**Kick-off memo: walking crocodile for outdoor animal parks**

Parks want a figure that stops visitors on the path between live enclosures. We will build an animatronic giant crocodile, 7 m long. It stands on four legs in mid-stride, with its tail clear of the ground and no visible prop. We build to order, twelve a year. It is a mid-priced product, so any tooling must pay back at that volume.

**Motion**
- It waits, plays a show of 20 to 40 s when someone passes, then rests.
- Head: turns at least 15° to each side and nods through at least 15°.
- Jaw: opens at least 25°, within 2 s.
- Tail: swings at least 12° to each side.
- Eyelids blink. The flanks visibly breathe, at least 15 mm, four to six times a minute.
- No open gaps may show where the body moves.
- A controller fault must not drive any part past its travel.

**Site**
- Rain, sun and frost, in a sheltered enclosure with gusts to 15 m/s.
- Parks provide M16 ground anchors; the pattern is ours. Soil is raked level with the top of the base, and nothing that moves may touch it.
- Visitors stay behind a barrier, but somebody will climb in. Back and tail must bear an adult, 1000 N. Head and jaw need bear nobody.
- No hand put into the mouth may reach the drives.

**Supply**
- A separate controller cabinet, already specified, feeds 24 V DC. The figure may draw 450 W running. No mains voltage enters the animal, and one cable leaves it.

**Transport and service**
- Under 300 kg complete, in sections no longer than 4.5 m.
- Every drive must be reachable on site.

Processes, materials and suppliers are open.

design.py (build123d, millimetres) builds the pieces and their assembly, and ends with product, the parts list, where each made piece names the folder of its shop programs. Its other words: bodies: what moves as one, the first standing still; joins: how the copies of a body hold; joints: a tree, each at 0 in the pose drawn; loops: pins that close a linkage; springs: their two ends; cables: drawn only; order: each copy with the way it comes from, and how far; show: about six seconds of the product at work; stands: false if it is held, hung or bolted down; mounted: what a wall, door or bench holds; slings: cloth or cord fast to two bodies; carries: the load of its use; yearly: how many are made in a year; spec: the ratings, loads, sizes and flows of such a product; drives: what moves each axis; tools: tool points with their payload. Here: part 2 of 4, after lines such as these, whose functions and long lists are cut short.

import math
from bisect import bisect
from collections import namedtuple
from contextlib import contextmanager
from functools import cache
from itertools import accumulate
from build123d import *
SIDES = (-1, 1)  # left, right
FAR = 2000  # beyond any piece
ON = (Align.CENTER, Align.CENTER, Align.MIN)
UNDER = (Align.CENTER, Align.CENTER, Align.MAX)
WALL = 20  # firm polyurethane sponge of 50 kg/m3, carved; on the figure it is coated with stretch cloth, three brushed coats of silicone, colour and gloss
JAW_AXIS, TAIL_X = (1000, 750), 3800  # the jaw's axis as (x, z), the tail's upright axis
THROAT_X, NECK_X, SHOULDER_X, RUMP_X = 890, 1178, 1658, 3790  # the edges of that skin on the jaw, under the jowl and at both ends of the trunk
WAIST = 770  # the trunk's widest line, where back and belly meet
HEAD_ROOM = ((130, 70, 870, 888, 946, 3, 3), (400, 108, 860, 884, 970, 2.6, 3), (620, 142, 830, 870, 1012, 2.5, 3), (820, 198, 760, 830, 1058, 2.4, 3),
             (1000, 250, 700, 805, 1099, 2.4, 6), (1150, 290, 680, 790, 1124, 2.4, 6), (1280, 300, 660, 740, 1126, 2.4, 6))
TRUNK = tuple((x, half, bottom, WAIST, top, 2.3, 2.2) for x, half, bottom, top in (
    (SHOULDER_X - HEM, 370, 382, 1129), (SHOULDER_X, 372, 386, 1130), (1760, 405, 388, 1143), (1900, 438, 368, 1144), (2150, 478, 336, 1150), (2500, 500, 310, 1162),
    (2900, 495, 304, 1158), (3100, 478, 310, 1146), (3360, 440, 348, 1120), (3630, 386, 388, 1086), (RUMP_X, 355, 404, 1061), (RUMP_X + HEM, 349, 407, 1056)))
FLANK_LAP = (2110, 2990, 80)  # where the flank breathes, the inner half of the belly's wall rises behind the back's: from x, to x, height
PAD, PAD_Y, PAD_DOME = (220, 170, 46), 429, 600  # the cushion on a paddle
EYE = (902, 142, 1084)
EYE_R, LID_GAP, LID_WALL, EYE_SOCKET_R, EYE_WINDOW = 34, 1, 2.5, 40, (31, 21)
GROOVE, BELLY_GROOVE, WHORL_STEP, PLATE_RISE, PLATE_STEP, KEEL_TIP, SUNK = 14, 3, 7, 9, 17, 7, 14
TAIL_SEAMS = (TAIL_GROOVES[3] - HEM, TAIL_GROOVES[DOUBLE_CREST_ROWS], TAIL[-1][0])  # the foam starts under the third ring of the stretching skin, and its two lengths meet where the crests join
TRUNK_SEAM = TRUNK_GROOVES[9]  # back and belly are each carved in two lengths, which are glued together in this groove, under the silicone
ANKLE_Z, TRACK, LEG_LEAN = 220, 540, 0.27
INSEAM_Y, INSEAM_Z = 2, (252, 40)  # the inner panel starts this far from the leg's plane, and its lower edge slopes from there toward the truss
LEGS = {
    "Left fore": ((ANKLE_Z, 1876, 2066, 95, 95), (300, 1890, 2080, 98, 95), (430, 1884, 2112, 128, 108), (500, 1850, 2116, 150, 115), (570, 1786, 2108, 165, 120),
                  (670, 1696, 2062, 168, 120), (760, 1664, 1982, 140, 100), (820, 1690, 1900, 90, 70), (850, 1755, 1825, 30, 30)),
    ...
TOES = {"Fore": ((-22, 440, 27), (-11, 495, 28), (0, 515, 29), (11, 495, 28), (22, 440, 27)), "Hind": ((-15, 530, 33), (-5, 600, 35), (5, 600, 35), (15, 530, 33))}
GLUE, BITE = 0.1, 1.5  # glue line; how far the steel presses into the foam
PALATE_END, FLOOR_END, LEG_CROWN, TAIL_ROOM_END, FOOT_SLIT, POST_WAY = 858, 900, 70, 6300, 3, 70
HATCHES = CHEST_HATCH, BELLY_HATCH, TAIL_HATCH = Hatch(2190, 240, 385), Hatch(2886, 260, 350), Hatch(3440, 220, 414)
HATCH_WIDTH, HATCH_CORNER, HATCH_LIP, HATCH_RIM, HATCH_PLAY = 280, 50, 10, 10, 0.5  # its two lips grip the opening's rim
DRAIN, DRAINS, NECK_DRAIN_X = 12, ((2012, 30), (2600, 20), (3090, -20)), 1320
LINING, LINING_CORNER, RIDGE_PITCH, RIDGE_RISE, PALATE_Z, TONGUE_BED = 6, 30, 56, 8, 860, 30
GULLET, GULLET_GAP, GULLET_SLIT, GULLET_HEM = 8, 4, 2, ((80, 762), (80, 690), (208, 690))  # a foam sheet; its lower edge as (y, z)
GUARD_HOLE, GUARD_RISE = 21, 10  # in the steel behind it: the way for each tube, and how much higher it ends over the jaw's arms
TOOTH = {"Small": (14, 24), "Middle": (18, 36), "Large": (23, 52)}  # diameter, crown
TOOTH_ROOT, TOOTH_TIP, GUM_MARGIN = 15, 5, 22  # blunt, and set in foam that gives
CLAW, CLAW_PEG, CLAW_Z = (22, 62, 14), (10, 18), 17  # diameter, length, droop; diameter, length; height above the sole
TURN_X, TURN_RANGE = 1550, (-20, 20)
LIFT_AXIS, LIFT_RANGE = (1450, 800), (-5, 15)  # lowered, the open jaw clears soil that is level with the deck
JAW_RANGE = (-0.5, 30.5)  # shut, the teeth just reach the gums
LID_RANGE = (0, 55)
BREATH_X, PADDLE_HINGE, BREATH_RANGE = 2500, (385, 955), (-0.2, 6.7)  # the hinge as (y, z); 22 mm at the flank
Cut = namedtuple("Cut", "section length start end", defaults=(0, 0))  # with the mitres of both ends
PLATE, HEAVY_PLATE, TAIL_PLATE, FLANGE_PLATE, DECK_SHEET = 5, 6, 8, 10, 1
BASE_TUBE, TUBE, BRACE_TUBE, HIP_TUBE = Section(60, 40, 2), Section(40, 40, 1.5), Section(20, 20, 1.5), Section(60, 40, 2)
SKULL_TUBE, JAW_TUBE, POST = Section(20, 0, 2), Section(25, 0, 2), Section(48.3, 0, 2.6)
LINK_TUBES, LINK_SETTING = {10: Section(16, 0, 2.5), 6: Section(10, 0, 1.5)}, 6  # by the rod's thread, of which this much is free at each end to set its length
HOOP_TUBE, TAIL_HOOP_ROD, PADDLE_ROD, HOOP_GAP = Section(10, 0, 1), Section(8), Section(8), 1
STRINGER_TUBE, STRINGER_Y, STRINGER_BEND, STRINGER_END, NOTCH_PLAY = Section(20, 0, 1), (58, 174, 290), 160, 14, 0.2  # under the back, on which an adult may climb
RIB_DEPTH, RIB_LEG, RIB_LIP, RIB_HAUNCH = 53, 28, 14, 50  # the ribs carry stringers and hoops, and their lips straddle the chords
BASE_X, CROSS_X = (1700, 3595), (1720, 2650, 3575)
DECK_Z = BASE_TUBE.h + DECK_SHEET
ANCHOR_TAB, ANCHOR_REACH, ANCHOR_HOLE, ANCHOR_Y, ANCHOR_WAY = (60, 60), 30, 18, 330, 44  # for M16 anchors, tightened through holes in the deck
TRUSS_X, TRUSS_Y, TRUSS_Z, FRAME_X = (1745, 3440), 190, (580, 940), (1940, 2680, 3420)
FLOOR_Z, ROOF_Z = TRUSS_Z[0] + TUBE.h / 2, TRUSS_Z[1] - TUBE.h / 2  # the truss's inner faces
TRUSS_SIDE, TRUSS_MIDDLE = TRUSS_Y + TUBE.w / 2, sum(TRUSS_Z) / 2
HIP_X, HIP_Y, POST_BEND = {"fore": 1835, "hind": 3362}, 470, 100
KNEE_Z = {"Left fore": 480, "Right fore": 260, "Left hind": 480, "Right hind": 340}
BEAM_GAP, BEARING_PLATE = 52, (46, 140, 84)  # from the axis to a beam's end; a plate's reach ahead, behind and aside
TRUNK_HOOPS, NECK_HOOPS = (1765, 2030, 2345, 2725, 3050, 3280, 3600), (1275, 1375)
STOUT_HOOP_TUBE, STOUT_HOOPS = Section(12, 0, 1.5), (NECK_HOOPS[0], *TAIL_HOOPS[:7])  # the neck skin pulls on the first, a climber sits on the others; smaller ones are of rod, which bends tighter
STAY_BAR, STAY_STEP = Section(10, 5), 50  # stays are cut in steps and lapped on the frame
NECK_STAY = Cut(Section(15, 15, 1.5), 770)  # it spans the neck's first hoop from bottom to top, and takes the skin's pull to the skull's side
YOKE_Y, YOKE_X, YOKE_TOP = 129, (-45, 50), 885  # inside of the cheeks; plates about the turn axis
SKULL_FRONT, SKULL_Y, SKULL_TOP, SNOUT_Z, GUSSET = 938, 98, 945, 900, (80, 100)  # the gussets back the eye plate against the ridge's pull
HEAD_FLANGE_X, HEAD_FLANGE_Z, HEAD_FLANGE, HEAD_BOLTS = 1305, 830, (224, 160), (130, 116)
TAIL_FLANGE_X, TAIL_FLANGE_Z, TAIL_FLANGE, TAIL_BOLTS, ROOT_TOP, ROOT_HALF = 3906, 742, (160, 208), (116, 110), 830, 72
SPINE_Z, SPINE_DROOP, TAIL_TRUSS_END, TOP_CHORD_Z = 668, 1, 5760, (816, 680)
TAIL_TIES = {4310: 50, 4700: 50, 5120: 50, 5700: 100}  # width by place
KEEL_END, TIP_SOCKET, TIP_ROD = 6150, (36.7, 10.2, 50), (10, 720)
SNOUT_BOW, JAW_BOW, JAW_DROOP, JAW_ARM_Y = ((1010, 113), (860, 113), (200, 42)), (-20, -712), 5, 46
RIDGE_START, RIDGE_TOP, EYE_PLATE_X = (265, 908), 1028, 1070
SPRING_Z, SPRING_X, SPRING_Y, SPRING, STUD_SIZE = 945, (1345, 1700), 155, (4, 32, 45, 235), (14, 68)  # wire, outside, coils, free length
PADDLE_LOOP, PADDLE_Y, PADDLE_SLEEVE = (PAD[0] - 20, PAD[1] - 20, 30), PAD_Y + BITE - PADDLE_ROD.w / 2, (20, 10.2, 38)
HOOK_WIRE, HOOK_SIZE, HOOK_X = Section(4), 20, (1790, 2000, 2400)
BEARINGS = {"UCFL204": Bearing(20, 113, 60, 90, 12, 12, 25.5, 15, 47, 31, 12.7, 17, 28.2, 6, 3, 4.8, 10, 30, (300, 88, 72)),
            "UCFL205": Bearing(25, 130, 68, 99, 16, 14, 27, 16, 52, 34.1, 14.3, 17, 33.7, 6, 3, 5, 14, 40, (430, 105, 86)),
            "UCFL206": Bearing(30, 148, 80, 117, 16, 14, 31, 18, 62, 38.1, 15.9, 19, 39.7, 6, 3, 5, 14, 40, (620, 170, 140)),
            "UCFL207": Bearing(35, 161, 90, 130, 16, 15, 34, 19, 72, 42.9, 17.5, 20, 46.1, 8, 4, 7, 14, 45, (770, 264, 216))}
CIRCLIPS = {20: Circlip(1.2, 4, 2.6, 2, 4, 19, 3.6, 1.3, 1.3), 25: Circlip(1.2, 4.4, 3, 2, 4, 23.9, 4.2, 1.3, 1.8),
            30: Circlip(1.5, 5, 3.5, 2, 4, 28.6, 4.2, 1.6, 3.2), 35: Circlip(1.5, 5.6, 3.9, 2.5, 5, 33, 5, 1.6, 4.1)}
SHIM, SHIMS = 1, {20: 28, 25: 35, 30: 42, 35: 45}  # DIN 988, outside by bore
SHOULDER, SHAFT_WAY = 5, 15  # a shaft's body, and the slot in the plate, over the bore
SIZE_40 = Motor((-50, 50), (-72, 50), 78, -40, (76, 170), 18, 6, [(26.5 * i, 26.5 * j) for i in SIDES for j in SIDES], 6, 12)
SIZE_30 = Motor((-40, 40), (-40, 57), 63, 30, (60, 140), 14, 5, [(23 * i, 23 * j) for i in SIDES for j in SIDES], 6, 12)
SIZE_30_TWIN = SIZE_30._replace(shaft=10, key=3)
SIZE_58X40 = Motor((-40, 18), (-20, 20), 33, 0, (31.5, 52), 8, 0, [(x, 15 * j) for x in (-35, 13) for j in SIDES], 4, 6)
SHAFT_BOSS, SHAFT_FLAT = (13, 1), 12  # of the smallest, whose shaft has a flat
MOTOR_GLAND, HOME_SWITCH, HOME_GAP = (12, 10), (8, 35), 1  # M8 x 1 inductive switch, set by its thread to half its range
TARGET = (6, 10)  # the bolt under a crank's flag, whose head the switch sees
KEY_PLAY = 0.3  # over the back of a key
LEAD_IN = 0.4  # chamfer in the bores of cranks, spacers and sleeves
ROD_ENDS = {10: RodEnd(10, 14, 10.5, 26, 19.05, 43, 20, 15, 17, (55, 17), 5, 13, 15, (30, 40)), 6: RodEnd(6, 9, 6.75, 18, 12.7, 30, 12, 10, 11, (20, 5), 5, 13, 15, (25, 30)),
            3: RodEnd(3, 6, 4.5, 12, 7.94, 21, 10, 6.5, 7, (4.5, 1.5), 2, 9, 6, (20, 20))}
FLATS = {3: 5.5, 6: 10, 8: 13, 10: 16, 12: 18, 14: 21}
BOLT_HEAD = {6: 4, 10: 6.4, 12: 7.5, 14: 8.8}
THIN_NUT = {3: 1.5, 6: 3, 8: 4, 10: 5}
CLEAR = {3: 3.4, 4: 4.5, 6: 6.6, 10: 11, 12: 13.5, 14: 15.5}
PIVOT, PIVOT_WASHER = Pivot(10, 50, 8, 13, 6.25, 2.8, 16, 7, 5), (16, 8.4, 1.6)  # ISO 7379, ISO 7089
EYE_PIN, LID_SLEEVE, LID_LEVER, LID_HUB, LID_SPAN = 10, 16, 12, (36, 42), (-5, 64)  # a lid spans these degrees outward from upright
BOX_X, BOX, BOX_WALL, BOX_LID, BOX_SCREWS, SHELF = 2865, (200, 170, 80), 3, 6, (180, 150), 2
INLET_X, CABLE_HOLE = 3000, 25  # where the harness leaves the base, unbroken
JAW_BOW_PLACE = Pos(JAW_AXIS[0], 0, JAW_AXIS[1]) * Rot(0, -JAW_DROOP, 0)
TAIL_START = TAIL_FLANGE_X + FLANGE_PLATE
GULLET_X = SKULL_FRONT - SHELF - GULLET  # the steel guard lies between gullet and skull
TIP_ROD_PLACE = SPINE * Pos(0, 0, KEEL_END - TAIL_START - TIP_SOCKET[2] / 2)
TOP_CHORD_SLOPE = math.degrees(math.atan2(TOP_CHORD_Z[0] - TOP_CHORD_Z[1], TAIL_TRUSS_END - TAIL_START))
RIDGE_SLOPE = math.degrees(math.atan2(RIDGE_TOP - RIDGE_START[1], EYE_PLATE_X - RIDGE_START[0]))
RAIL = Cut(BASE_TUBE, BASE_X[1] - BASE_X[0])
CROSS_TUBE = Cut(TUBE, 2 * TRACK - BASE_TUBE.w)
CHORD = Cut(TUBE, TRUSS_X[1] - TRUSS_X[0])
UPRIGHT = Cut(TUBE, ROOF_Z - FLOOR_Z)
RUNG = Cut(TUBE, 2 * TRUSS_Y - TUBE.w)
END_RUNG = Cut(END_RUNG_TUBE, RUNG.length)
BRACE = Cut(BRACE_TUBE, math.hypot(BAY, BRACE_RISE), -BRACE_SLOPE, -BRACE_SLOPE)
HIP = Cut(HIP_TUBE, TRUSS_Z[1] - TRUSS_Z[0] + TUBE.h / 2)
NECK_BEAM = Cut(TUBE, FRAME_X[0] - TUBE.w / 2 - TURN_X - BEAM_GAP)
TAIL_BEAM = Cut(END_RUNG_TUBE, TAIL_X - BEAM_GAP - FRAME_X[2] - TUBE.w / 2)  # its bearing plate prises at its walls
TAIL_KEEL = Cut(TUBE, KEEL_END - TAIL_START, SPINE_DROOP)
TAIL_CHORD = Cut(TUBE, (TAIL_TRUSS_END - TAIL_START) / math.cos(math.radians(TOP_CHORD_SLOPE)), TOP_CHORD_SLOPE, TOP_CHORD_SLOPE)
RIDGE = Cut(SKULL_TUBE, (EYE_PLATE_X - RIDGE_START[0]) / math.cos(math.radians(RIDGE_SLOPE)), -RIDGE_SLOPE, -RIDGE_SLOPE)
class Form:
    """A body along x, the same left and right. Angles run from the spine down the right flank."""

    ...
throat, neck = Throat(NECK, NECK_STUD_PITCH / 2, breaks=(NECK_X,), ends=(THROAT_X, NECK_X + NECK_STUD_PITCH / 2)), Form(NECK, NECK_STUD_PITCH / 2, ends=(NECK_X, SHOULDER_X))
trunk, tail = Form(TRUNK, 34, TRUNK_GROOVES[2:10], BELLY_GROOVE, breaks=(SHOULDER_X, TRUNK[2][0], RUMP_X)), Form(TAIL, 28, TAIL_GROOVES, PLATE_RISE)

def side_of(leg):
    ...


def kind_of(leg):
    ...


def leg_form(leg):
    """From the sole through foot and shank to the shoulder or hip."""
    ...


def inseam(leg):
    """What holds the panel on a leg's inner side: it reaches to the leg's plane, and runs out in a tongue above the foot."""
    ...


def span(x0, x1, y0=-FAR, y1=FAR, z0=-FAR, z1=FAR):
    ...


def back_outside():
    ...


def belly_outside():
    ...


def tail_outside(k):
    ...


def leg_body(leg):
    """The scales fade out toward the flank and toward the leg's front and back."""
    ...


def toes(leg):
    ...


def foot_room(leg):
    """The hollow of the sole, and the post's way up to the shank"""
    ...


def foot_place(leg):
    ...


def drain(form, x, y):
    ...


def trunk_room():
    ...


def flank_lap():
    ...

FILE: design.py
def back_room():
    with BuildPart() as room:
        add([trunk_room(), flank_lap()])
    return room.part


def belly_room():
    with BuildPart() as room:
        add(trunk_room())
        with BuildSketch(Plane.XY.offset(WAIST)):  # the lap's inner face stands upright, so it tapers to its edge
            Polygon(*[(x, side * trunk.point(x, 90, WALL).Y) for side in SIDES for x in range(FLANK_LAP[0] - WALL, FLANK_LAP[1] + 2 * WALL, 2 * WALL)[::-side]], align=None)
        extrude(amount=FLANK_LAP[2] + WALL)
        for hatch in HATCHES:
            with Locations((hatch.x, 0, hatch.seat_z)):
                Box(hatch.length + 4 * HATCH_LIP, HATCH_WIDTH + 4 * HATCH_LIP, 100, align=UNDER, mode=Mode.SUBTRACT)  # a flat seat
    return room.part


def post_ways():
    return [Solid.make_cylinder(POST_WAY / 2, TRACK - TRUSS_Y, Plane((HIP_X[leg.split()[1]], side_of(leg) * TRUSS_Y, WAIST), z_dir=(0, side_of(leg), 0))) for leg in LEGS]


def hatch_prism(hatch, grow, z0, z1):
    """From z0 to z1 above the hatch's seat."""
    with BuildPart() as prism:
        with BuildSketch(Plane((hatch.x, 0, hatch.seat_z + z0))):
            RectangleRounded(hatch.length + 2 * grow, HATCH_WIDTH + 2 * grow, HATCH_CORNER + grow)
        extrude(amount=z1 - z0)
    return prism.part


def hatch_plug(hatch, play, top):
    """What passes the rim, and the outer lip in its rebate."""
    with BuildPart() as plug:
        add(hatch_prism(hatch, HATCH_LIP + play, -4 * WALL, -HATCH_RIM))
        add(hatch_prism(hatch, play, -HATCH_RIM, top))
    return plug.part


def belly_openings():
    return [*[hatch_plug(hatch, HATCH_PLAY, HATCH_RIM) for hatch in HATCHES], *[drain(trunk, x, y) for x, y in DRAINS]]


def whole_back():
    with BuildPart() as skin:
        add(back_outside(), clean=False)
        add([back_room(), *post_ways()], mode=Mode.SUBTRACT)
    return skin.part


def whole_belly():
    with BuildPart() as skin:
        add(belly_outside(), clean=False)
        add([belly_room(), *post_ways(), *belly_openings()], mode=Mode.SUBTRACT)
    return skin.part


@cache
def lengths(whole):
    """What lies ahead of the trunk's seam, and what lies behind it."""
    return whole().split(Plane((TRUNK_SEAM, 0, 0), z_dir=(-1, 0, 0)), Keep.BOTH)


def make_back():
    return lengths(whole_back)[0]


def make_rear_back():
    return lengths(whole_back)[1]


def make_belly():
    return lengths(whole_belly)[0]


def make_rear_belly():
    return lengths(whole_belly)[1]


def make_paddle_pad():
    with BuildPart() as pad:
        with BuildSketch():
            RectangleRounded(*PAD[:2], PADDLE_LOOP[2] + 10)
        extrude(amount=PAD[2])
        with Locations((0, 0, PAD[2] + 1 - PAD_DOME)):
            Sphere(PAD_DOME, rotation=(0, 90, 0), mode=Mode.INTERSECT)
    return pad.part


def make_hatch(hatch):
    """Flush, and opened with a flat bar: the inner lip folds through the opening and springs out behind the rim"""
    with BuildPart() as cover:
        add(hatch_plug(hatch, 0, 0))
        add(trunk.solid(), mode=Mode.INTERSECT)
        add(hatch_prism(hatch, HATCH_LIP, 0, LINING))
    return cover.part


def tail_room(k):
    start, end = TAIL_SEAMS[k:k + 2]
    with BuildPart() as room:
        add(tail.room(WALL, start - 2, min(end + 2, TAIL_ROOM_END)))
        if end > TAIL_ROOM_END:
            with Locations(TIP_ROD_PLACE):
                Cylinder(TIP_ROD[0] / 2 + GLUE, TIP_ROD[1] + 5, align=ON)
    return room.part


def make_tail_skin(k):
    with BuildPart() as skin:
        add(tail_outside(k), clean=False)
        add(tail_room(k), mode=Mode.SUBTRACT)
    return skin.part


@cache
def leg_room(leg):
    form = leg_form(leg)
    return form.scaly([z for z, _ in form.stations(INSEAM_Z[0] + 2, form.end - LEG_CROWN, 60)], range(10, 360, 20), WALL)


@cache
def flank(leg):
    """The trunk as the leg's rim presses on it."""
    return Form(TRUNK, 16).room(BITE, min(row[1] for row in LEGS[leg]) - 10, max(row[2] for row in LEGS[leg]) + 10)


def make_leg(leg):
    """Thigh, shank, foot and toes in one, cut flat on the deck."""
    slit = foot_place(leg) * Rot(0, 0, -90 * side_of(leg)) * span(0, TRACK, -FOOT_SLIT / 2, FOOT_SLIT / 2, z1=1.5 * ANKLE_Z)  # the foot opens on its inner side to pass the post
    with BuildPart() as skin:
        add([*toes(leg), leg_body(leg)])
        add([inseam(leg), span(0, 2 * FAR, z1=DECK_Z), *claw_beds(leg), flank(leg), leg_room(leg), foot_room(leg), slit], mode=Mode.SUBTRACT)
    return skin.part


def make_leg_inside(leg):
    with BuildPart() as panel:
        add(leg_body(leg) & inseam(leg), clean=False)
        add([leg_room(leg), flank(leg)], mode=Mode.SUBTRACT)
    return panel.part


def claw_places(leg):
    return [foot_place(leg) * Rot(0, 0, angle) * Pos(-reach, 0, CLAW_Z) * Rot(0, -90, 0) for angle, reach, _ in TOES[kind_of(leg)]]


def claw_beds(leg):
    """Each claw's peg is glued into a groove that is open to the sole"""
    with BuildPart() as bed:
        with BuildSketch():
            SlotCenterPoint((-CLAW_Z, 0), (0, 0), CLAW_PEG[0] + 2 * GLUE)
        extrude(amount=CLAW_PEG[1], both=True)
    return [place * bed.part for place in claw_places(leg)]


def make_tooth(size):
    d, crown = TOOTH[size]
    return revolved([(0, -TOOTH_ROOT), (d / 2 - 1, -TOOTH_ROOT), (d / 2, 1 - TOOTH_ROOT), (d / 2, 0.15 * crown), (0.4 * d, 0.5 * crown), (0.27 * d, 0.82 * crown),
                     (TOOTH_TIP / 2, crown - 1), (TOOTH_TIP / 2 - 1, crown), (0, crown)])


def make_claw():
    d, length, droop = CLAW
    with BuildPart() as claw:
        for t, size in ((0, 1), (0.35, 0.9), (0.7, 0.6), (1, 0.22)):
            with BuildSketch(Plane.XY.offset(length * t)):
                with Locations((-droop * t * t, 0)):
                    Circle(size * d / 2)
        loft(ruled=True)
        Cylinder(CLAW_PEG[0] / 2, CLAW_PEG[1] - 1, align=UNDER)
    return claw.part


# ================================================================ linkages
def at(origin, z=(0, 0, 1), x=None):
    return Plane(origin=origin, x_dir=x, z_dir=z).location


def polar(r, angle):
    return Vector(r, 0).rotate(Axis.Z, angle)


def heading(v):
    return math.degrees(math.atan2(v.Y, v.X))


def meet(a, ra, b, rb, hand):
    """The point ra from a and rb from b, to the left (1) or right (-1) of the line from a to b."""
    d = (b - a).length
    return a + polar(ra, heading(b - a) + hand * math.degrees(math.acos(max(-1, min(1, (ra * ra + d * d - rb * rb) / (2 * ra * d))))))


class Drive:
    """A crank and rocker, in the plane of the gearmotor's mounting face; rest is the lever's angle off mid-stroke.
    A long rod runs in a tube, which keeps it from buckling."""

    def __init__(self, motor, size, face, pivot, crank, lever, hand, rest=0, branch=1, key=180, long=False, lever_plate=PLATE):
        self.motor, self.end, self.plane, self.face, self.crank, self.lever, self.key = motor, ROD_ENDS[size], face, face.location, crank, lever, key
        self.pivot = Vector(*tuple(face.to_local_coords(Vector(pivot)))[:2])
        distance, height = self.pivot.length, math.sqrt(lever ** 2 - crank ** 2)
        self.rod = math.sqrt(distance ** 2 - height ** 2)
        self.lever_pin = self.pivot + polar(lever, heading(-self.pivot) + hand * math.degrees(math.acos(height / distance)) + rest)
        self.crank_pin = meet(Vector(), crank, self.lever_pin, self.rod, branch)
        self.stud = 2 * round((self.rod - 2 * self.end.reach + 1.6 * self.end.thread) / 2)
        self.ball_z = self.end.crank_z + self.end.crank_thick + self.end.spacer + self.end.ball_width / 2
        self.tube = round(self.rod - 2 * (self.end.reach + 2 * THIN_NUT[size] + LINK_SETTING)) if long else 0
        self.lever_plate = lever_plate
        self.switch = motor.x[1] + 10
        self.target = BOLT_HEAD[TARGET[0]] if crank + 2 * size > self.switch else 0  # where the crank's arm passes the switch too, it stays out of range
        self.switch_z = self.end.crank_z - self.target - HOME_GAP

    def world(self, point, z=0):
        return self.plane.from_local_coords((*tuple(point)[:2], z))

    def holes(self, plane):
        """What the motor's plate needs, in that plate's plane: shaft, screws and the home switch's thread."""
        holes = [((0, 0), self.motor.shaft + 8), *((p, CLEAR[self.motor.screw]) for p in self.motor.holes), ((self.switch, 0), HOME_SWITCH[0])]
        return [(*on(plane, self.world(p)), d) for p, d in holes]

    def pin(self, plane):
        return on(plane, self.world(self.lever_pin))


def on(plane, point):
    return tuple(plane.to_local_coords(Vector(point)))[:2]


def upright(x, y, z):
    """A plane along the body: its x back, its y up, its z to the left."""
    return Plane((x, y, z), (1, 0, 0), (0, -1, 0))


def across(x, z, y=0):
    """A plane across the body: its x to the right, its y up, its z back."""
    return Plane((x, y, z), (0, 1, 0), (1, 0, 0))


TURN = Drive(SIZE_40, 10, Plane((2110, -20, FLOOR_Z), (-1, 0, 0), (0, 0, 1)), (TURN_X, 0, 0), 69, 200, 1, long=True, lever_plate=HEAVY_PLATE)
LIFT = Drive(SIZE_40, 10, upright(1795, -JAW_ARM_Y, 842), (LIFT_AXIS[0], 0, LIFT_AXIS[1]), 54, 300, -1, sum(LIFT_RANGE) / 2, branch=-1, key=-90)
GAPE = Drive(SIZE_30, 10, upright(1205, SKULL_Y + PLATE, 880), (JAW_AXIS[0], 0, JAW_AXIS[1]), 41, 150, 1, -sum(JAW_RANGE) / 2, key=90)
SWAY = Drive(SIZE_40, 10, Plane((3280, 0, FLOOR_Z), (1, 0, 0), (0, 0, 1)), (TAIL_X, 0, 0), 66, 250, -1, long=True, lever_plate=HEAVY_PLATE)
BREATH = Drive(SIZE_30_TWIN, 6, Plane((BREATH_X - SIZE_30.thick / 2, 0, TRUSS_MIDDLE), (0, 0, 1), (-1, 0, 0)), (0, -PADDLE_HINGE[0], PADDLE_HINGE[1]),
               12, PADDLE_HINGE[1] - TRUSS_MIDDLE, 1, -sum(BREATH_RANGE) / 2, long=True)
BREATH.key = heading(BREATH.crank_pin) + 90  # square to the pin: turned over on the shaft's other end, the same crank has its pin opposite, and both flanks rise together
BLINK = Drive(SIZE_58X40, 3, Plane((EYE_PLATE_X + PLATE, 0, EYE[2]), (0, 0, 1), (-1, 0, 0)), (0, -EYE[1], EYE[2]), 13, 27, -1, LID_RANGE[1] / 2, key=-120)
RIGHT_LID_PIN = meet(-BLINK.pivot, BLINK.lever, BLINK.crank_pin, BLINK.rod, -1)
SECOND_LINK = BLINK.end.ball_width + BLINK.end.spacer  # the right lid's link shares the crank pin
LEVER_Z = FLOOR_Z + TURN.ball_z + TURN.end.ball_width / 2 + TURN.end.spacer
PADDLE_X = BREATH.world((0, 0), BREATH.ball_z + BREATH.end.ball_width / 2 + BREATH.end.spacer + PLATE).X
OTHER_FLANK = Pos(2 * BREATH_X, 0, 0) * Rot(0, 0, 180)


# ================================================================ tubes and rods
def profile(section):
    with BuildSketch() as sketch:
        for less, mode in ((0, Mode.ADD), (section.wall, Mode.SUBTRACT))[:1 + bool(section.wall)]:
            if section.h and not section.wall:
                Rectangle(section.w, section.h)
            elif section.h:
                RectangleRounded(section.w - 2 * less, section.h - 2 * less, 2 * section.wall - less, mode=mode)
            else:
                Circle(section.w / 2 - less, mode=mode)
    return sketch.sketch


def sawn(cut, holes=()):
    """Stock along z; holes are (where, way in, diameter, depth)."""
    section = profile(cut.section)
    with BuildPart() as stock:
        extrude(Pos(0, 0, -cut.section.w) * section, cut.length + 2 * cut.section.w)
        for z, mitre, keep in ((0, cut.start, Keep.TOP), (cut.length, cut.end, Keep.BOTTOM)):
            split(bisect_by=Plane((0, 0, z), z_dir=(-math.tan(math.radians(mitre)), 0, 1)), keep=keep)
        for where, way, d, depth in holes:
            with Locations(at(where, way)):
                Cylinder(d / 2, depth, align=ON, mode=Mode.SUBTRACT)
    return stock.part


def ankle_x(leg):
    return sum(LEGS[leg][0][1:3]) / 2

CABLE_RAIL_HOLES = [((0, BASE_TUBE.h / 2, ankle_x("Right hind") - BASE_X[0]), (0, -1, 0), CABLE_HOLE, 14), ((BASE_TUBE.w / 2, 0, INLET_X - BASE_X[0]), (-1, 0, 0), CABLE_HOLE, 14)]
HIP_HOLES = [((0, HIP_TUBE.h / 2, HIP.length / 2 + WAIST - TRUSS_MIDDLE), (0, -1, 0), CABLE_HOLE, HIP_TUBE.h + 10)]


def make_rail():
    return sawn(RAIL)


def make_cable_rail():
    return sawn(RAIL, CABLE_RAIL_HOLES)


def make_cross_tube():
    return sawn(CROSS_TUBE)


def make_chord():
    return sawn(CHORD)


def make_upright():
    return sawn(UPRIGHT)


def make_rung():
    return sawn(RUNG)


def make_end_rung():
    return sawn(END_RUNG)


def make_brace():
    return sawn(BRACE)


def make_hip():
    return sawn(HIP, HIP_HOLES)


def make_neck_beam():
    return sawn(NECK_BEAM)


def make_tail_beam():
    return sawn(TAIL_BEAM)


def make_tail_keel():
    return sawn(TAIL_KEEL)


def make_tail_chord():
    return sawn(TAIL_CHORD)


def make_ridge():
    return sawn(RIDGE)


def make_stay(length):
    return sawn(Cut(STAY_BAR, length))


def make_neck_stay():
    return sawn(NECK_STAY)


def link_tube(drive):
    return Cut(LINK_TUBES[drive.end.d], drive.tube)


def make_link_tube(drive):
    return sawn(link_tube(drive))


def bent(path, section):
    face = Plane(path[0] @ 0, z_dir=path[0] % 0) * profile(section)
    with BuildPart() as stock:
        sweep(face, Wire(path))
    return stock.part


def rounded_path(points, radius):
    """Straights between the points, with a bend of that radius at each corner."""
    points = [Vector(p) for p in points]
    path, start = [], points[0]
    for before, corner, after in zip(points, points[1:], points[2:]):
        way_in, way_out = (corner - before).normalized(), (after - corner).normalized()
        setback = radius * math.tan(math.radians(way_in.get_angle(way_out) / 2))
        path += [Edge.make_line(start, corner - way_in * setback), Edge.make_tangent_arc(corner - way_in * setback, way_in, corner + way_out * setback)]
        start = corner + way_out * setback
    return [*path, Edge.make_line(start, points[-1])]


def post_path(leg):
    """From the rail up the shank and thigh, and through the flank to the hip."""
    x, side = HIP_X[leg.split()[1]] - ankle_x(leg), side_of(leg)
    return rounded_path([(0, 0, BASE_TUBE.h), (0, 0, KNEE_Z[leg]), (x, side * (HIP_Y - TRACK), WAIST), (x, side * (TRUSS_SIDE + HIP_TUBE.h - TRACK), WAIST)], POST_BEND)


def make_post(leg):
    return bent(post_path(leg), POST)


def hoop_rod(x):
    if x in STOUT_HOOPS:
        return STOUT_HOOP_TUBE
    return TAIL_HOOP_ROD if x > TAIL_X else HOOP_TUBE


@cache
def hoop_path(form, x):
    inset = hoop_rod(x).w / 2 + (0 if form is neck else WHORL_STEP / 2 if RUMP_X < x < TAIL_SEAMS[0] else WALL - BITE / 2)
    spot = lambda a: form.point(x, a, inset) - Vector(x, 0, 0)
    gap = HOOP_GAP / 2 / (spot(181) - spot(180)).length
    marks = [(spot(a), (spot(a + 1) - spot(a - 1)).normalized()) for a in (gap - 180, *range(-135, 180, 45), 180 - gap)]
    path = []
    for (p, u), (q, v) in zip(marks, marks[1:]):
        along, turn = (q - p).dot(u + v), 2 * (1 - u.dot(v))
        joint = (p + q + (u - v) * ((math.sqrt(along ** 2 + turn * (q - p).length ** 2) - along) / turn)) / 2
        first = Edge.make_tangent_arc(p, u, joint)
        path += [first, Edge.make_tangent_arc(joint, first % 1, q)]
    return path


def make_hoop(form, x):
    return bent(hoop_path(form, x), hoop_rod(x))


@cache
def hoop_points(form, x):
    return [edge @ (k / 48) for edge in hoop_path(form, x) for k in range(48)]


def hoop_z(form, x, y, up=1):
    """The height of a hoop's centre line at y, above (1) or below (-1)."""
    points = hoop_points(form, x)
    return up * max(up * (p.Z + (q.Z - p.Z) * (y - p.Y) / (q.Y - p.Y)) for p, q in zip(points, points[1:]) if (p.Y - y) * (q.Y - y) <= 0)


def stringer_z(x, y):
    """Where a stringer passes just under the hoop at x."""
    apart = (STRINGER_TUBE.w + HOOP_TUBE.w + HOOP_GAP) / 2 + NOTCH_PLAY
    return min(p.Z - math.sqrt(apart ** 2 - (p.Y - y) ** 2) for p in hoop_points(trunk, x) if p.Z > WAIST and abs(p.Y - y) < apart)


def stringer_path(y):
    """It is bent a little at each hoop where the back turns."""
    spots = [Vector(x, 0, stringer_z(x, y)) for x in TRUNK_HOOPS]
    start, end = (p + (p - q).normalized() * STRINGER_END for p, q in (spots[:2], spots[:-3:-1]))
    return rounded_path([start, *(q for p, q, r in zip(spots, spots[1:], spots[2:]) if (q - p).get_angle(r - q) > 0.5), end], STRINGER_BEND)


@cache
def make_stringer(y):
    return bent(stringer_path(y), STRINGER_TUBE)


def rib_x(x):
    """The front face of the rib for the hoop at x, on the side toward the trunk's middle."""
    return x + HOOP_TUBE.w / 2 if x < BREATH_X else x - HOOP_TUBE.w / 2 - SHELF


def notch_z(x, y):
    """The centre of the notch on whose floor a stringer rests."""
    return (make_stringer(y) & span(rib_x(x), rib_x(x) + SHELF)).bounding_box().min.Z + STRINGER_TUBE.w / 2 + NOTCH_PLAY


def bow_path(points):
    """A hairpin through (x, half width), round at its front."""
    right, left = (rounded_path([(x, side * y, 0) for x, y in points[::side]], 3 * SKULL_TUBE.w) for side in (1, -1))
    return [*right, Edge.make_tangent_arc(right[-1] @ 1, right[-1] % 1, left[0] @ 0), *left]


def snout_bow_path():
    return bow_path(SNOUT_BOW)


def jaw_bow_path():
    return bow_path([(x, JAW_ARM_Y + PLATE + JAW_TUBE.w / 2) for x in JAW_BOW])


def paddle_loop_path():
    x, y = PADDLE_LOOP[0] / 2, PADDLE_LOOP[1] / 2
    return rounded_path([(x, HOOP_GAP / 2), (x, y), (-x, y), (-x, -y), (x, -y), (x, -HOOP_GAP / 2)], PADDLE_LOOP[2])


def cable_hook_path():
    """A hook, welded on by its long leg, that cradles the cables."""
    r = HOOK_SIZE
    return rounded_path([(0, 1.5 * r), (0, -1.6 * r), (2.4 * r, -1.6 * r), (2.4 * r, 0)], r / 2)


def make_snout_bow():
    return bent(snout_bow_path(), SKULL_TUBE)


def make_jaw_bow():
    return bent(jaw_bow_path(), JAW_TUBE)


def make_paddle_loop():
    return bent(paddle_loop_path(), PADDLE_ROD)


def make_cable_hook():
    return bent(cable_hook_path(), HOOK_WIRE)


# ================================================================ plates
def rectangle(width, height, x=0, y=0):
    return [(x + i * width / 2, y + j * height / 2) for i, j in ((-1, -1), (1, -1), (1, 1), (-1, 1))]


def mirrored(half):
    """An outline from its right half, listed from the bottom up."""
    return [*half, *[(-x, y) for x, y in half[::-1]]]


def flat(outline, holes=(), windows=(), slot=None, thickness=PLATE, corner=4):
    """A laser-cut plate; holes are (x, y, diameter), the slot (width, heading) opens from the origin to the edge."""
    with BuildPart() as part:
        with BuildSketch() as sketch:
            Polygon(*outline, align=None)
            for window in windows:
                Polygon(*window, align=None, mode=Mode.SUBTRACT)
            fillet(sketch.vertices(), corner)
            for x, y, d in holes:
                with Locations((x, y)):
                    Circle(d / 2, mode=Mode.SUBTRACT)
            if slot:
                SlotCenterPoint(polar(100, slot[1]), (0, 0), slot[0], mode=Mode.SUBTRACT)
        extrude(amount=thickness, dir=(0, 0, 1))
    return part.part


def bearing_seat(unit, opening):
    """Bolt holes, and the slot through which the welded shaft goes in."""
    b = BEARINGS[unit]
    return [(*tuple(polar(b.bolts / 2, opening + 90 * side))[:2], CLEAR[b.bolt]) for side in SIDES], (b.bore + SHAFT_WAY, opening)


def make_deck():
    posts = [(ankle_x(leg) - sum(BASE_X) / 2, side_of(leg) * (TRACK + 8), POST.w + 32) for leg in LEGS]
    anchors = [(x, y, ANCHOR_WAY) for x, y in rectangle(RAIL.length - 2 * (TUBE.w + ANCHOR_REACH), 2 * ANCHOR_Y)]
    return flat(rectangle(RAIL.length - 10, 2 * TRACK + BASE_TUBE.w - 10), posts + anchors, thickness=DECK_SHEET)


def make_anchor_tab():
    return flat(rectangle(*ANCHOR_TAB, ANCHOR_TAB[0] / 2), [(ANCHOR_REACH, 0, ANCHOR_HOLE)], thickness=HEAVY_PLATE)


def make_rail_cap():
    """Its notch drains the rail down to the floor."""
    x, y = (BASE_TUBE.w - 1) / 2, (BASE_TUBE.h - 1) / 2
    return flat(mirrored([(DRAIN / 2, DRAIN / 2 - y), (DRAIN / 2, -y), (x, -y), (x, y)]), thickness=SHELF, corner=2)


def make_gland_plate():
    return flat(rectangle(BASE_TUBE.w, BASE_TUBE.h - 2), [(0, 0, CABLE_HOLE)], thickness=FLANGE_PLATE)


def make_back_rib(x):
    """An arch on the top chords, or on the tail's beam, with a notch for each stringer; the hoop lies against it."""
    edge, seat = lambda y: hoop_z(trunk, x, y), TRUSS_Z[1] + TUBE.h / 2
    tip = (max(p.Y for p in hoop_points(trunk, x)) + STRINGER_Y[-1]) / 2
    if x < TRUSS_X[1]:
        side, inside, leg = TRUSS_SIDE + NOTCH_PLAY, TRUSS_SIDE - TUBE.w - NOTCH_PLAY, TRUSS_SIDE - RIB_LEG
        soffit = edge(leg - RIB_HAUNCH) - RIB_DEPTH
        foot = [(leg - RIB_HAUNCH, soffit), (leg, soffit - RIB_HAUNCH), (inside - RIB_LIP / 2, seat), (inside - RIB_LIP / 2, seat - RIB_LIP),
                (inside, seat - RIB_LIP), (inside, seat), (side, seat), (side, seat - RIB_LIP), (side + RIB_LIP, seat - RIB_LIP)]
        window = [(side, seat + RIB_LIP), (tip - RIB_DEPTH, edge(tip - RIB_DEPTH) - RIB_DEPTH), (side, edge(side) - RIB_DEPTH)]
        windows = [[(way * y, z) for y, z in window[::way]] for way in SIDES]
    else:
        side, windows = TUBE.w / 2 + NOTCH_PLAY, []
        foot = [(side, seat), (side, seat - TUBE.h), (side + RIB_LIP, seat - TUBE.h), (side + RIB_DEPTH, seat - RIB_LIP), (STRINGER_Y[1], seat - RIB_LIP)]
    crown = [(tip - RIB_LIP / 2, edge(tip) - 1.5 * RIB_LIP), (tip + 3, edge(tip)), *((y, edge(y) + 3) for y in STRINGER_Y[::-1])]
    with BuildPart() as rib:
        add(flat(mirrored(foot + crown), windows=windows, thickness=SHELF, corner=2))
        with BuildSketch():
            for y in STRINGER_Y:
                z = notch_z(x, y)
                for way in SIDES:
                    SlotCenterPoint((way * y, z + RIB_DEPTH), (way * y, z), STRINGER_TUBE.w + 2 * NOTCH_PLAY)
        extrude(amount=SHELF, mode=Mode.SUBTRACT)
    return rib.part


def make_bearing_plate(unit, thickness=HEAVY_PLATE):
    ahead, behind, aside = BEARING_PLATE
    holes, slot = bearing_seat(unit, -90)
    return flat(mirrored([(aside - 25, -ahead), (aside, -18), (aside, 18), (TUBE.w / 2 + 8, behind)]), holes, slot=slot, thickness=thickness)


def make_motor_plate(drive):
    plane = Plane((drive.plane.origin.X, 0, FLOOR_Z), drive.plane.x_dir, (0, 0, 1))
    y = on(plane, drive.plane.origin)[1]
    return flat([(-35, -TRUSS_Y), (35, -TRUSS_Y), (drive.switch + 14, y - 15), (drive.switch + 14, y + 15), (35, TRUSS_Y), (-35, TRUSS_Y), (-44, y)], drive.holes(plane),
                [[(-16, y + side * 58), (36, y + side * 58), (20, side * 150), (-16, side * 150)][::side] for side in SIDES])


def make_breath_bracket():
    y, low = TRUSS_Y - TUBE.w / 2, TRUSS_Z[0] - TRUSS_MIDDLE
    return flat(mirrored([(y, low - 15), (y, low + 18), (30, BREATH.switch + 14)]), BREATH.holes(across(0, TRUSS_MIDDLE)), [mirrored([(125, low + 20), (45, -45)])])


def make_shelf():
    return flat(rectangle(BOX[0], 2 * TRUSS_Y), [(x, y, CLEAR[4]) for x, y in rectangle(*BOX_SCREWS)], [rectangle(BOX[0] - 60, 2 * TRUSS_Y - 80)], thickness=SHELF)


def make_paddle_lug():
    y, z = PADDLE_HINGE[0] - TRUSS_SIDE, TRUSS_Z[1] - PADDLE_HINGE[1]
    return flat([(-15, -14), (y, z - 16), (y, z + 16), (-15, 14)], [(0, 0, 10.3)])


def make_paddle_rib():
    pin, y = BREATH.pin(across(0, PADDLE_HINGE[1], -PADDLE_HINGE[0])), PADDLE_HINGE[0] - PADDLE_Y + PADDLE_ROD.w / 2
    low, high = (WAIST - PADDLE_HINGE[1] + side * (PADDLE_LOOP[1] / 2 + 12) for side in SIDES)
    return flat([(y, low), (y + 20, low), (pin[0] + 14, pin[1] - 10), (18, 18), (-18, 18), (y, high)], [(0, 0, PADDLE_SLEEVE[0] + 0.4), (*pin, CLEAR[6])],
                [[(y + 18, pin[1] + 10), (pin[0] - 10, pin[1] + 20), (-2, -45), (y + 18, high - 10)]])


def make_yoke_top():
    return flat(rectangle(YOKE_X[1] - YOKE_X[0], 2 * (YOKE_Y + 12), sum(YOKE_X) / 2), [(0, 0, BEARINGS["UCFL206"].bore + SHOULDER + 0.4)])


def make_yoke_lever():
    (front, back), half, (x, y) = YOKE_X, YOKE_Y + 12, TURN.pin(Plane((TURN_X, 0, 0)))
    return flat([(front, -half), (back, -half), (back, 70), (x + 20, y), (x + 8, y + 18), (x - 14, y + 16), (front, half)],
                [(0, 0, BEARINGS["UCFL206"].bore + SHOULDER + 0.4), (x, y, CLEAR[10])], thickness=TURN.lever_plate)


def make_yoke_cheek():
    (front, back), low, high = (TURN_X - LIFT_AXIS[0] + x for x in YOKE_X), LEVER_Z + TURN.lever_plate - LIFT_AXIS[1], YOKE_TOP - LIFT_AXIS[1]
    x, z = SPRING_X[1] - LIFT_AXIS[0], SPRING_Z - LIFT_AXIS[1]
    holes, slot = bearing_seat("UCFL205", 180)
    return flat([(-34, -66), (front, low), (back, low), (back + 15, 20), (x + 16, z - 16), (x + 16, z + 16), (x - 14, z + 16), (back + 12, high), (front, high), (-34, 66)],
                [*holes, (x, z, STUD_SIZE[0] + 0.3)], [[(48, -62), (front + 15, low + 30), (back - 26, low + 30), (back - 16, high - 34), (48, high - 34)]], slot)


def make_yoke_web():
    plane = upright(TURN_X, 0, 0)
    x, z = on(plane, LIFT.plane.origin)
    low, end = LEVER_Z + TURN.lever_plate, x + LIFT.switch + 14
    return flat([(YOKE_X[0] + 20, low), (YOKE_X[1], low), (x + 40, z - 44), (end, z - 14), (end, z + 14), (x + 40, YOKE_TOP), (YOKE_X[0] + 20, YOKE_TOP)], LIFT.holes(plane),
                [[(YOKE_X[1] - 20, low + 50), (YOKE_X[1], low + 50), (x - 70, z - 54), (x - 70, YOKE_TOP - 45), (YOKE_X[1] - 20, YOKE_TOP - 45)]])


def neck_arm(lever):
    """From the lift shaft to the head flange, with a horn for the spring and, on the left, the lever."""
    front, z = HEAD_FLANGE_X + PLATE - LIFT_AXIS[0], HEAD_FLANGE_Z - LIFT_AXIS[1]
    hx, hz = SPRING_X[0] - LIFT_AXIS[0], SPRING_Z - LIFT_AXIS[1]
    x, y = LIFT.pin(upright(LIFT_AXIS[0], 0, LIFT_AXIS[1]))
    rear = [(x - 2, y - 19), (x + 18, y - 6), (x + 14, y + 13), (24, 30)] if lever else [(30, -20), (30, 24)]
    return flat([(front, z - 76), (-8, -38), *rear, (hx + 18, hz + 16), (hx - 16, hz + 16), (front, z + 76)],
                [(0, 0, BEARINGS["UCFL205"].bore + SHOULDER + 0.4), (hx, hz, STUD_SIZE[0] + 0.3), (x, y, CLEAR[10])][:2 + lever],
                [[(front + 26, z - 44), (-42, -10), (-42, 44), (hx, hz - 40), (front + 26, hz - 50)]])


def make_neck_arm():
    return neck_arm(False)


def make_neck_lever():
    return neck_arm(True)


def make_head_flange():
    return flat(rectangle(*HEAD_FLANGE), [(x, y, CLEAR[10]) for x, y in rectangle(*HEAD_BOLTS)], [mirrored([(36, -56), (78, -24), (78, 24), (36, 56)])], corner=8)


def skull_side(holes, window):
    back, z, top = HEAD_FLANGE_X - PLATE - JAW_AXIS[0], HEAD_FLANGE_Z - JAW_AXIS[1], SKULL_TOP - JAW_AXIS[1]
    bolts, slot = bearing_seat("UCFL204", -90)
    front, brow = SKULL_FRONT - JAW_AXIS[0], EYE_PLATE_X + PLATE - JAW_AXIS[0]
    gusset = [(brow + GUSSET[0], top), (brow + 14, top + GUSSET[1]), (brow, top + GUSSET[1]), (brow, top)]
    return flat([(front, -24), (70, -24), (back, z - 74), (back, z + 76), (back - 20, top), *gusset, (front, top)], bolts + holes, [window], slot)


def make_left_skull_side():
    return skull_side([], [(-32, 42), (85, 42), (110, 16), (250, 36), (250, 165), (40, 165), (20, 126), (-32, 126)])


def make_right_skull_side():
    return skull_side(GAPE.holes(upright(JAW_AXIS[0], 0, JAW_AXIS[1])), [(-32, 42), (85, 42), (110, 16), (250, 36), (250, 80), (158, 80), (158, 165), (40, 165), (20, 126), (-32, 126)])


def jaw_arm(lever):
    x, y = GAPE.pin(Plane(JAW_BOW_PLACE * Plane.XZ.location))
    top = [(x + 16, y + 2), (x + 6, y + 16), (x - 14, y + 14), (-34, 30)] if lever else [(24, 23), (-20, 23)]
    return flat([(-170, -14), (-20, -24), (24, -24), *top, (-75, 8), (-170, 8)], [(0, 0, BEARINGS["UCFL204"].bore + SHOULDER + 0.4), (x, y, CLEAR[10])][:1 + lever])


def make_jaw_arm():
    return jaw_arm(False)


def make_jaw_lever():
    return jaw_arm(True)


def make_eye_plate():
    low, y = SKULL_TOP + PLATE - EYE[2], SKULL_Y + PLATE + 6
    return flat(mirrored([(y, low), (y, low + GUSSET[1] - 10), (EYE[1] + 14, -12), (EYE[1] + 14, 14), (16, BLINK.switch + 11)]),
                BLINK.holes(across(0, EYE[2])) + [(side * EYE[1], 0, EYE_PIN + 0.3) for side in SIDES])


def ridge_z(x):
    return RIDGE_START[1] + (x - RIDGE_START[0]) * math.tan(math.radians(RIDGE_SLOPE))


def gullet_outline(hem):
    """Across the head's hollow, from the hem up."""
    return mirrored([*hem, *[tuple(Form(HEAD_ROOM).point(GULLET_X, angle, GULLET_GAP))[1:] for angle in range(85, 0, -10)]])


def make_gullet():
    """Shuts the throat while the jaw is shut; its slits pass over the bow and the ridge. With the jaw open, a hand still gets through below it."""
    with BuildPart() as gullet:
        with BuildSketch():
            Polygon(*gullet_outline(GULLET_HEM), align=None)
            with Locations((0, ridge_z(GULLET_X + GULLET / 2)), *[(side * SNOUT_BOW[0][1], SNOUT_Z) for side in SIDES]):
                Circle(SKULL_TUBE.w / 2 - 0.4, mode=Mode.SUBTRACT)
                Rectangle(GULLET_SLIT, FAR, align=(Align.CENTER, Align.MIN), mode=Mode.SUBTRACT)
        extrude(amount=GULLET)
    return gullet.part


def make_throat_guard():
    """Backs the gullet with steel; the bow's arms slide in through its holes, and the ridge drops into its slot."""
    (y, z), *hem = GULLET_HEM
    with BuildPart() as guard:
        with BuildSketch():
            Polygon(*gullet_outline([(y, z + GUARD_RISE), *hem]), align=None)
            with Locations(*[(side * SNOUT_BOW[0][1], SNOUT_Z) for side in SIDES]):
                Circle(GUARD_HOLE / 2, mode=Mode.SUBTRACT)
            with Locations((0, ridge_z(SKULL_FRONT - SHELF / 2))):
                Circle(GUARD_HOLE / 2, mode=Mode.SUBTRACT)
                Rectangle(GUARD_HOLE, FAR, align=(Align.CENTER, Align.MIN), mode=Mode.SUBTRACT)
        extrude(amount=SHELF, dir=(0, 0, 1))
    return guard.part


def make_nose_plate():
    """Wedged between the arms of the snout bow; the ridge starts on it."""
    (x0, y0), (x1, y1) = SNOUT_BOW[1:]
    y = y0 + (y1 - y0) * (RIDGE_START[0] - PLATE / 2 - x0) / (x1 - x0)
    return flat(mirrored([(y, -8), (y, 16), (14, 26)]), [(side * y, 0, SKULL_TUBE.w + 0.7) for side in SIDES], corner=2)


def make_root_top():
    back = TAIL_FLANGE_X - FLANGE_PLATE - TAIL_X
    return flat([(-36, -30), (back, -ROOT_HALF), (back, ROOT_HALF), (-36, 30)], [(0, 0, BEARINGS["UCFL207"].bore + SHOULDER + 0.4)])


def make_root_lever():
    back, (x, y) = TAIL_FLANGE_X - FLANGE_PLATE - TAIL_X, SWAY.pin(Plane((TAIL_X, 0, 0)))
    return flat([(-36, -30), (back, -ROOT_HALF), (back, ROOT_HALF), (8, 84), (x + 6, y + 20), (x - 16, y + 12), (x - 19, y - 6)],
                [(0, 0, BEARINGS["UCFL207"].bore + SHOULDER + 0.4), (x, y, CLEAR[10])], thickness=SWAY.lever_plate)


def make_tail_flange():
    return flat(rectangle(*TAIL_FLANGE), [(0, 0, 80), *[(x, y, CLEAR[12]) for x, y in rectangle(*TAIL_BOLTS)]], thickness=FLANGE_PLATE, corner=10)


def spine_z(x):
    return SPINE_Z - (x - TAIL_START) * math.tan(math.radians(SPINE_DROOP))


def top_chord_z(x):
    return TOP_CHORD_Z[0] - (x - TAIL_START) * math.tan(math.radians(TOP_CHORD_SLOPE))


def make_tail_tie(x):
    return flat(rectangle(TAIL_TIES[x], top_chord_z(x) - spine_z(x) + 16), thickness=SHELF)


def set_screw(drive):
    """Size, length, and the radius at which it bears on the key or the flat."""
    m = drive.motor
    return (5, 8, m.shaft / 2 + 0.4 * m.key) if m.key else (3, 6, m.shaft / 2 - 1)


def hub_radius(drive):
    return drive.motor.shaft / 2 + 0.8 * drive.end.crank_thick + 1


def make_crank(drive):
    """Key and set screw toward +x; the narrow arm is the flag that passes the home switch in the pose of rest."""
    m, e, hub = drive.motor, drive.end, hub_radius(drive)
    pin, flag = drive.crank_pin.rotate(Axis.Z, -drive.key), polar(drive.switch, -drive.key)
    with BuildPart() as crank:
        with BuildSketch():
            Circle(hub)
            SlotCenterPoint(pin / 2, pin, 2 * e.d + 6)
            SlotCenterPoint(flag / 2, flag, 0.8 * e.crank_thick + 2)
        extrude(amount=e.crank_thick)
        with Locations(Rot(180, 0, 0)):
            CounterSinkHole(m.shaft / 2, m.shaft / 2 + LEAD_IN, counter_sink_angle=90)
        with Locations(pin):
            Hole(e.d / 2)
        if drive.target:
            with Locations(flag):
                Hole(TARGET[0] / 2)
        if m.key:
            Box(set_screw(drive)[2] + KEY_PLAY, m.key, 3 * e.crank_thick, align=(Align.MIN, Align.CENTER, Align.CENTER), mode=Mode.SUBTRACT)  # DIN 6885
        with Locations(at((0, 0, e.crank_thick / 2), (1, 0, 0))):
            Cylinder(set_screw(drive)[0] / 2, hub + 1, align=ON, mode=Mode.SUBTRACT)
    return crank.part


# ================================================================ turned pieces
def revolved(outline):
    with BuildPart() as part:
        with BuildSketch(Plane.XZ):
            Polygon(*outline, align=None)
        revolve(axis=Axis.Z)
    return part.part


def shaft_sizes(unit, between):
    """Journal (a slip fit), body, half lengths of body and shaft, and the circlip's groove (start, width, diameter); between spans the bearings' backs."""
    b = BEARINGS[unit]
    clip, shoulder = CIRCLIPS[b.bore], between / 2 + b.middle - b.short - SHIM
    groove = shoulder + b.ring + 2 * SHIM
    return b.bore - 0.01, b.bore + SHOULDER, shoulder, round(groove + 6), (groove, clip.slot, clip.groove)


SHAFTS = {"Turn": ("UCFL206", ROOF_Z - FLOOR_Z), "Lift": ("UCFL205", 2 * (YOKE_Y + PLATE)), "Jaw": ("UCFL204", 2 * (SKULL_Y + PLATE)), "Tail": ("UCFL207", ROOF_Z - FLOOR_Z)}


def make_shaft(joint):
    journal, body, shoulder, end, (start, width, groove) = shaft_sizes(*SHAFTS[joint])
    with BuildPart() as shaft:
        Cylinder(journal / 2, 2 * end)
        chamfer(shaft.edges().filter_by(GeomType.CIRCLE), 1)
        Cylinder(body / 2, 2 * shoulder)
        with Locations(*[(0, 0, side * (start + width / 2)) for side in SIDES]):
            Cylinder(body, width, mode=Mode.SUBTRACT)
            Cylinder(groove / 2, width)
    return shaft.part


def sleeve(outside, bore, length, lead_in=0):
    with BuildPart() as part:
        Cylinder(outside / 2, length, align=ON)
        Hole(bore / 2)
        if lead_in:
            chamfer(part.edges().filter_by(GeomType.CIRCLE).sort_by(SortBy.RADIUS)[:2], lead_in)
    return part.part


def spacer_sizes(d):
    return round(1.3 * d + 1), d + 0.2, ROD_ENDS[d].spacer


def make_spacer(d):
    return sleeve(*spacer_sizes(d), LEAD_IN)


def make_paddle_sleeve():
    return sleeve(*PADDLE_SLEEVE, LEAD_IN)


def make_tip_socket():
    return sleeve(*TIP_SOCKET, LEAD_IN)


STUD_GROOVE = (SPRING_Y - SKULL_Y, SPRING[0] + 1, 2)  # middle, width and depth: it takes the spring's hook
EYE_PIN_LENGTH = EYE_PLATE_X - EYE[0] + 20


def make_spring_stud():
    with BuildPart() as stud_pin:
        Cylinder(STUD_SIZE[0] / 2, STUD_SIZE[1], align=ON)
        chamfer(stud_pin.edges().sort_by(Axis.Z)[-1], 1)
        with Locations((0, 0, STUD_GROOVE[0])):
            Cylinder(STUD_SIZE[0], STUD_GROOVE[1], mode=Mode.SUBTRACT)
            Cylinder(STUD_SIZE[0] / 2 - STUD_GROOVE[2], STUD_GROOVE[1])
    return stud_pin.part


def make_eye_pin():
    with BuildPart() as pin:
        Cylinder(EYE_PIN / 2, EYE_PIN_LENGTH, align=ON)
        chamfer(pin.edges().filter_by(GeomType.CIRCLE), 0.5)
    return pin.part


# ================================================================ eyes, along z toward the snout
def make_eye():
    with BuildPart() as eye:
        Sphere(EYE_R)
        with Locations((0, 0, 10)):
            Cylinder(EYE_PIN / 2 + GLUE, 2 * EYE_R, align=UNDER, mode=Mode.SUBTRACT)
    return eye.part


def make_lid(side):
    """Shell, sleeve and lever in one; x is up and y to the right."""
    inside, e = EYE_R + LID_GAP, BLINK.end
    pin = BLINK.lever_pin - BLINK.pivot if side < 0 else RIGHT_LID_PIN + BLINK.pivot
    lever_z = EYE[0] - BLINK.plane.origin.X + BLINK.ball_z + e.ball_width / 2 + e.spacer + SECOND_LINK * (side > 0)
    with BuildPart() as lid:
        with Locations(Rot(0, 0, min(side * a for a in LID_SPAN))):
            Sphere(inside + LID_WALL, -90, 72, LID_SPAN[1] - LID_SPAN[0], align=None)
        Cylinder(LID_SLEEVE / 2, EYE_PLATE_X - EYE[0] - 0.4, align=UNDER)
        Cylinder(LID_HUB[0] / 2, LID_HUB[1], align=UNDER)
        Sphere(inside, rotation=(0, 0, 180), mode=Mode.SUBTRACT)
        with BuildSketch(Plane.XY.offset(lever_z)):
            SlotCenterPoint(pin / 2, pin, LID_LEVER)
            with Locations(pin):
                Circle(CLEAR[e.d] / 2, mode=Mode.SUBTRACT)
        extrude(amount=PLATE)
        Cylinder(EYE_PIN / 2 + 0.15, FAR, align=UNDER, mode=Mode.SUBTRACT)
    return lid.part


# ================================================================ bought parts
def make_bearing_housing(unit):
    b = BEARINGS[unit]
    with BuildPart() as housing:
        with BuildSketch():
            Circle(b.width / 2)
            with GridLocations(b.bolts, 0, 2, 1):
                Circle((b.length - b.bolts) / 2)
            make_hull()
        extrude(amount=b.flange)
        fillet(housing.edges().group_by(Axis.Z)[-1], 1.5)
        with Locations((0, 0, b.flange)):
            Cone(b.width / 2 - 2, 0.46 * b.width, b.hub - b.flange, align=ON)
        with Locations(Pos(0, 0, (b.flange + b.hub) / 2 + 1) * Rot(0, 0, -50) * Rot(0, 90, 0)):  # the grease nipple
            Cylinder(3.5, b.width / 2 + 4, align=ON)
            Cylinder(2.2, b.width / 2 + 8, align=ON)
        with Locations((0, 0, b.middle)):
            Sphere(b.seat / 2 + 0.05, mode=Mode.SUBTRACT)  # the insert swivels in this seat
        Box(b.seat + 0.1, b.outer + 0.6, b.middle, align=ON, mode=Mode.SUBTRACT)  # the insert goes in here, turned on edge
        Cylinder(0.43 * b.width, 0.7 * b.flange, mode=Mode.SUBTRACT)  # the back is hollow
        with GridLocations(b.bolts, 0, 2, 1):
            Hole(b.hole / 2)
    return housing.part


def make_outer_ring(unit):
    b = BEARINGS[unit]
    with BuildPart() as ring:
        Sphere(b.seat / 2)
        Cylinder(b.seat, b.outer, mode=Mode.INTERSECT)
        Cylinder(b.rim / 2 + 0.05, b.outer, mode=Mode.SUBTRACT)
        with Locations(*[(0, 0, side * b.outer / 2) for side in SIDES]):
            Cylinder(0.2 * b.rim + 0.3 * b.seat, 2.4, mode=Mode.SUBTRACT)  # the seals lie a little deep
    return ring.part

def make_inner_ring(unit):
    b = BEARINGS[unit]
    with BuildPart() as ring:
        Cylinder(b.rim / 2, b.ring, align=ON)
        chamfer(ring.edges().filter_by(GeomType.CIRCLE), 0.6)
        Hole(b.bore / 2)
        for turn in (-100, 20):
            side = Pos(0, 0, b.ring - b.grub_end) * Rot(0, 0, turn) * Pos(b.rim / 2, 0, 0) * Rot(0, 90, 0)
            with Locations(side):
                Cylinder(b.grub / 2, 1.6, mode=Mode.SUBTRACT)  # a grub screw, just under the surface
            with BuildSketch(Plane(side)):
                RegularPolygon(b.key / math.sqrt(3), 6)
            extrude(amount=-3, mode=Mode.SUBTRACT)
    return ring.part


def make_circlip(d):
    c = CIRCLIPS[d]
    inner, aside = c.groove / 2, (c.gap + c.wide) / 2
    with BuildPart() as ring:
        with BuildSketch() as outline:
            with Locations((0, 0.2 * c.back)):
                Circle(inner + 0.8 * c.back)  # off centre: the ring thins toward its lugs
            with Locations(*[(side * aside, -0.6 * inner) for side in SIDES]):
                Rectangle(c.wide, inner + c.lug, align=(Align.CENTER, Align.MAX))
            Circle(inner + c.lug, mode=Mode.INTERSECT)
            Circle(inner, mode=Mode.SUBTRACT)
            Rectangle(c.gap, inner + 2 * c.lug, align=(Align.CENTER, Align.MAX), mode=Mode.SUBTRACT)
            fillet(outline.vertices(), 0.15 * c.back)
            with Locations(*[(side * aside, -math.sqrt((inner + c.lug - c.hole) ** 2 - aside ** 2)) for side in SIDES]):
                Circle(c.hole / 2, mode=Mode.SUBTRACT)  # for the pliers
        extrude(amount=c.thick)
    return ring.part


def make_shim(d):
    return sleeve(SHIMS[d], d + 0.06, SHIM)


def terminal_cap(m):
    return Vector(m.x[0] - m.can[1] + 18, m.worm, -m.thick / 2 - m.can[0] / 2 - MOTOR_GLAND[1])


def collar_radius(m):
    return m.shaft / 2 + (2 if m.key else -0.01)


def make_gearmotor(m):
    """Worm box and motor behind the mounting face z = 0."""
    with BuildPart() as case:
        add(span(*m.x, *m.y, -m.thick, 0))
        fillet(case.edges().filter_by(Axis.Z), m.thick / 8)
        with Locations(at((m.x[0] + m.thick / 4, m.worm, -m.thick / 2), (-1, 0, 0))):
            Cylinder(m.can[0] / 2, m.can[1] + m.thick / 4, align=ON)
        chamfer(case.faces().sort_by(Axis.X)[0].edges(), m.can[0] / 20)
        with Locations(terminal_cap(m)):
            Cylinder(MOTOR_GLAND[0] / 2, 2 * MOTOR_GLAND[1], align=ON)
        if not m.key:
            Cylinder(SHAFT_BOSS[0] / 2, SHAFT_BOSS[1], align=ON)
        Hole(collar_radius(m) + 0.05)
        with Locations((0, 0, -m.thick / 2)):
            Cylinder(m.shaft * 1.5 + 0.1, 12.1, mode=Mode.SUBTRACT)  # room of the worm wheel
        with Locations(*m.holes):
            Hole(m.screw / 2, m.depth)
    return case.part


def make_output_shaft(drive):
    m, e = drive.motor, drive.end
    with BuildPart() as shaft:
        with Locations((0, 0, e.crank_z)):
            Cylinder(m.shaft / 2 - 0.01, e.crank_thick, align=ON)
            chamfer(shaft.edges().sort_by(Axis.Z)[-1], 0.5)
            Cylinder(collar_radius(m), e.crank_z + m.thick, align=UNDER)
            if m.key:
                Box(set_screw(drive)[2], m.key - 0.02, e.crank_thick - 1, align=(Align.MIN, Align.CENTER, Align.MIN))
        if not m.key:
            add(span(set_screw(drive)[2], m.shaft, z0=e.crank_z + e.crank_thick - SHAFT_FLAT), mode=Mode.SUBTRACT)
        with Locations((0, 0, -m.thick / 2)):
            Cylinder(m.shaft * 1.5, 12)
        if drive is BREATH:
            mirror(about=Plane.XY.offset(-m.thick / 2))
    return shaft.part


def make_rod_end(d):
    """The eye at the origin, its bore along z, the shank along +x."""
    e = ROD_ENDS[d]
    with BuildPart() as body:
        Cylinder(e.eye / 2, e.eye_width)
        with BuildSketch(Plane.YZ.offset(e.reach)):
            RegularPolygon(e.flats / 2, 6, major_radius=False)
        extrude(amount=-0.4 * e.flats)
        with Locations(at((e.reach, 0, 0), (-1, 0, 0))):
            Cylinder(e.neck / 2, e.reach - (e.ball + e.eye) / 4, align=ON)
            Cylinder(d / 2, e.thread, align=ON, mode=Mode.SUBTRACT)
        Sphere(e.ball / 2 + 0.03, mode=Mode.SUBTRACT)
    return body.part


def make_rod_ball(d):
    e = ROD_ENDS[d]
    with BuildPart() as ball:
        Sphere(e.ball / 2)
        Box(e.eye, e.eye, e.ball_width, mode=Mode.INTERSECT)
        Hole(d / 2)
    return ball.part


def make_threaded(d, length):
    """Threaded rod, set screw or proximity switch, from z = 0 down."""
    with BuildPart() as rod:
        Cylinder(d / 2, length, align=UNDER)
    return rod.part


def make_screw(d, length, button=False):
    with BuildPart() as screw:
        height = 0.55 * d if button else d
        if button:
            Cone(0.95 * d, 0.45 * d, height, align=ON)
        else:
            Cylinder(0.75 * d + 0.5, height, align=ON)
        Cylinder(d / 2, length, align=UNDER)
        with BuildSketch(Plane.XY.offset(height)):
            RegularPolygon(0.4 * d, 6)
        extrude(amount=-height / 2, mode=Mode.SUBTRACT)
    return screw.part


def make_bolt(d, length):
    with BuildPart() as bolt:
        with BuildSketch():
            RegularPolygon(FLATS[d] / 2, 6, major_radius=False)
        extrude(amount=BOLT_HEAD[d])
        Cylinder(d / 2, length, align=UNDER)
    return bolt.part


def make_pivot_screw():
    """The shoulder ends at z = 0."""
    p = PIVOT
    with BuildPart() as screw:
        Cylinder(p.d / 2, p.length, align=ON)
        Cylinder(p.neck / 2, p.neck_length, align=UNDER)
        with Locations((0, 0, -p.tip)):
            Cylinder(p.thread / 2, p.tip - p.neck_length, align=ON)
        with Locations((0, 0, p.length)):
            Cylinder(p.head / 2, p.height, align=ON)
        with BuildSketch(Plane.XY.offset(p.length + p.height)):
            RegularPolygon(p.key / 2, 6, major_radius=False)
        extrude(amount=-0.6 * p.height, mode=Mode.SUBTRACT)
    return screw.part


def make_pivot_washer():
    return sleeve(*PIVOT_WASHER)
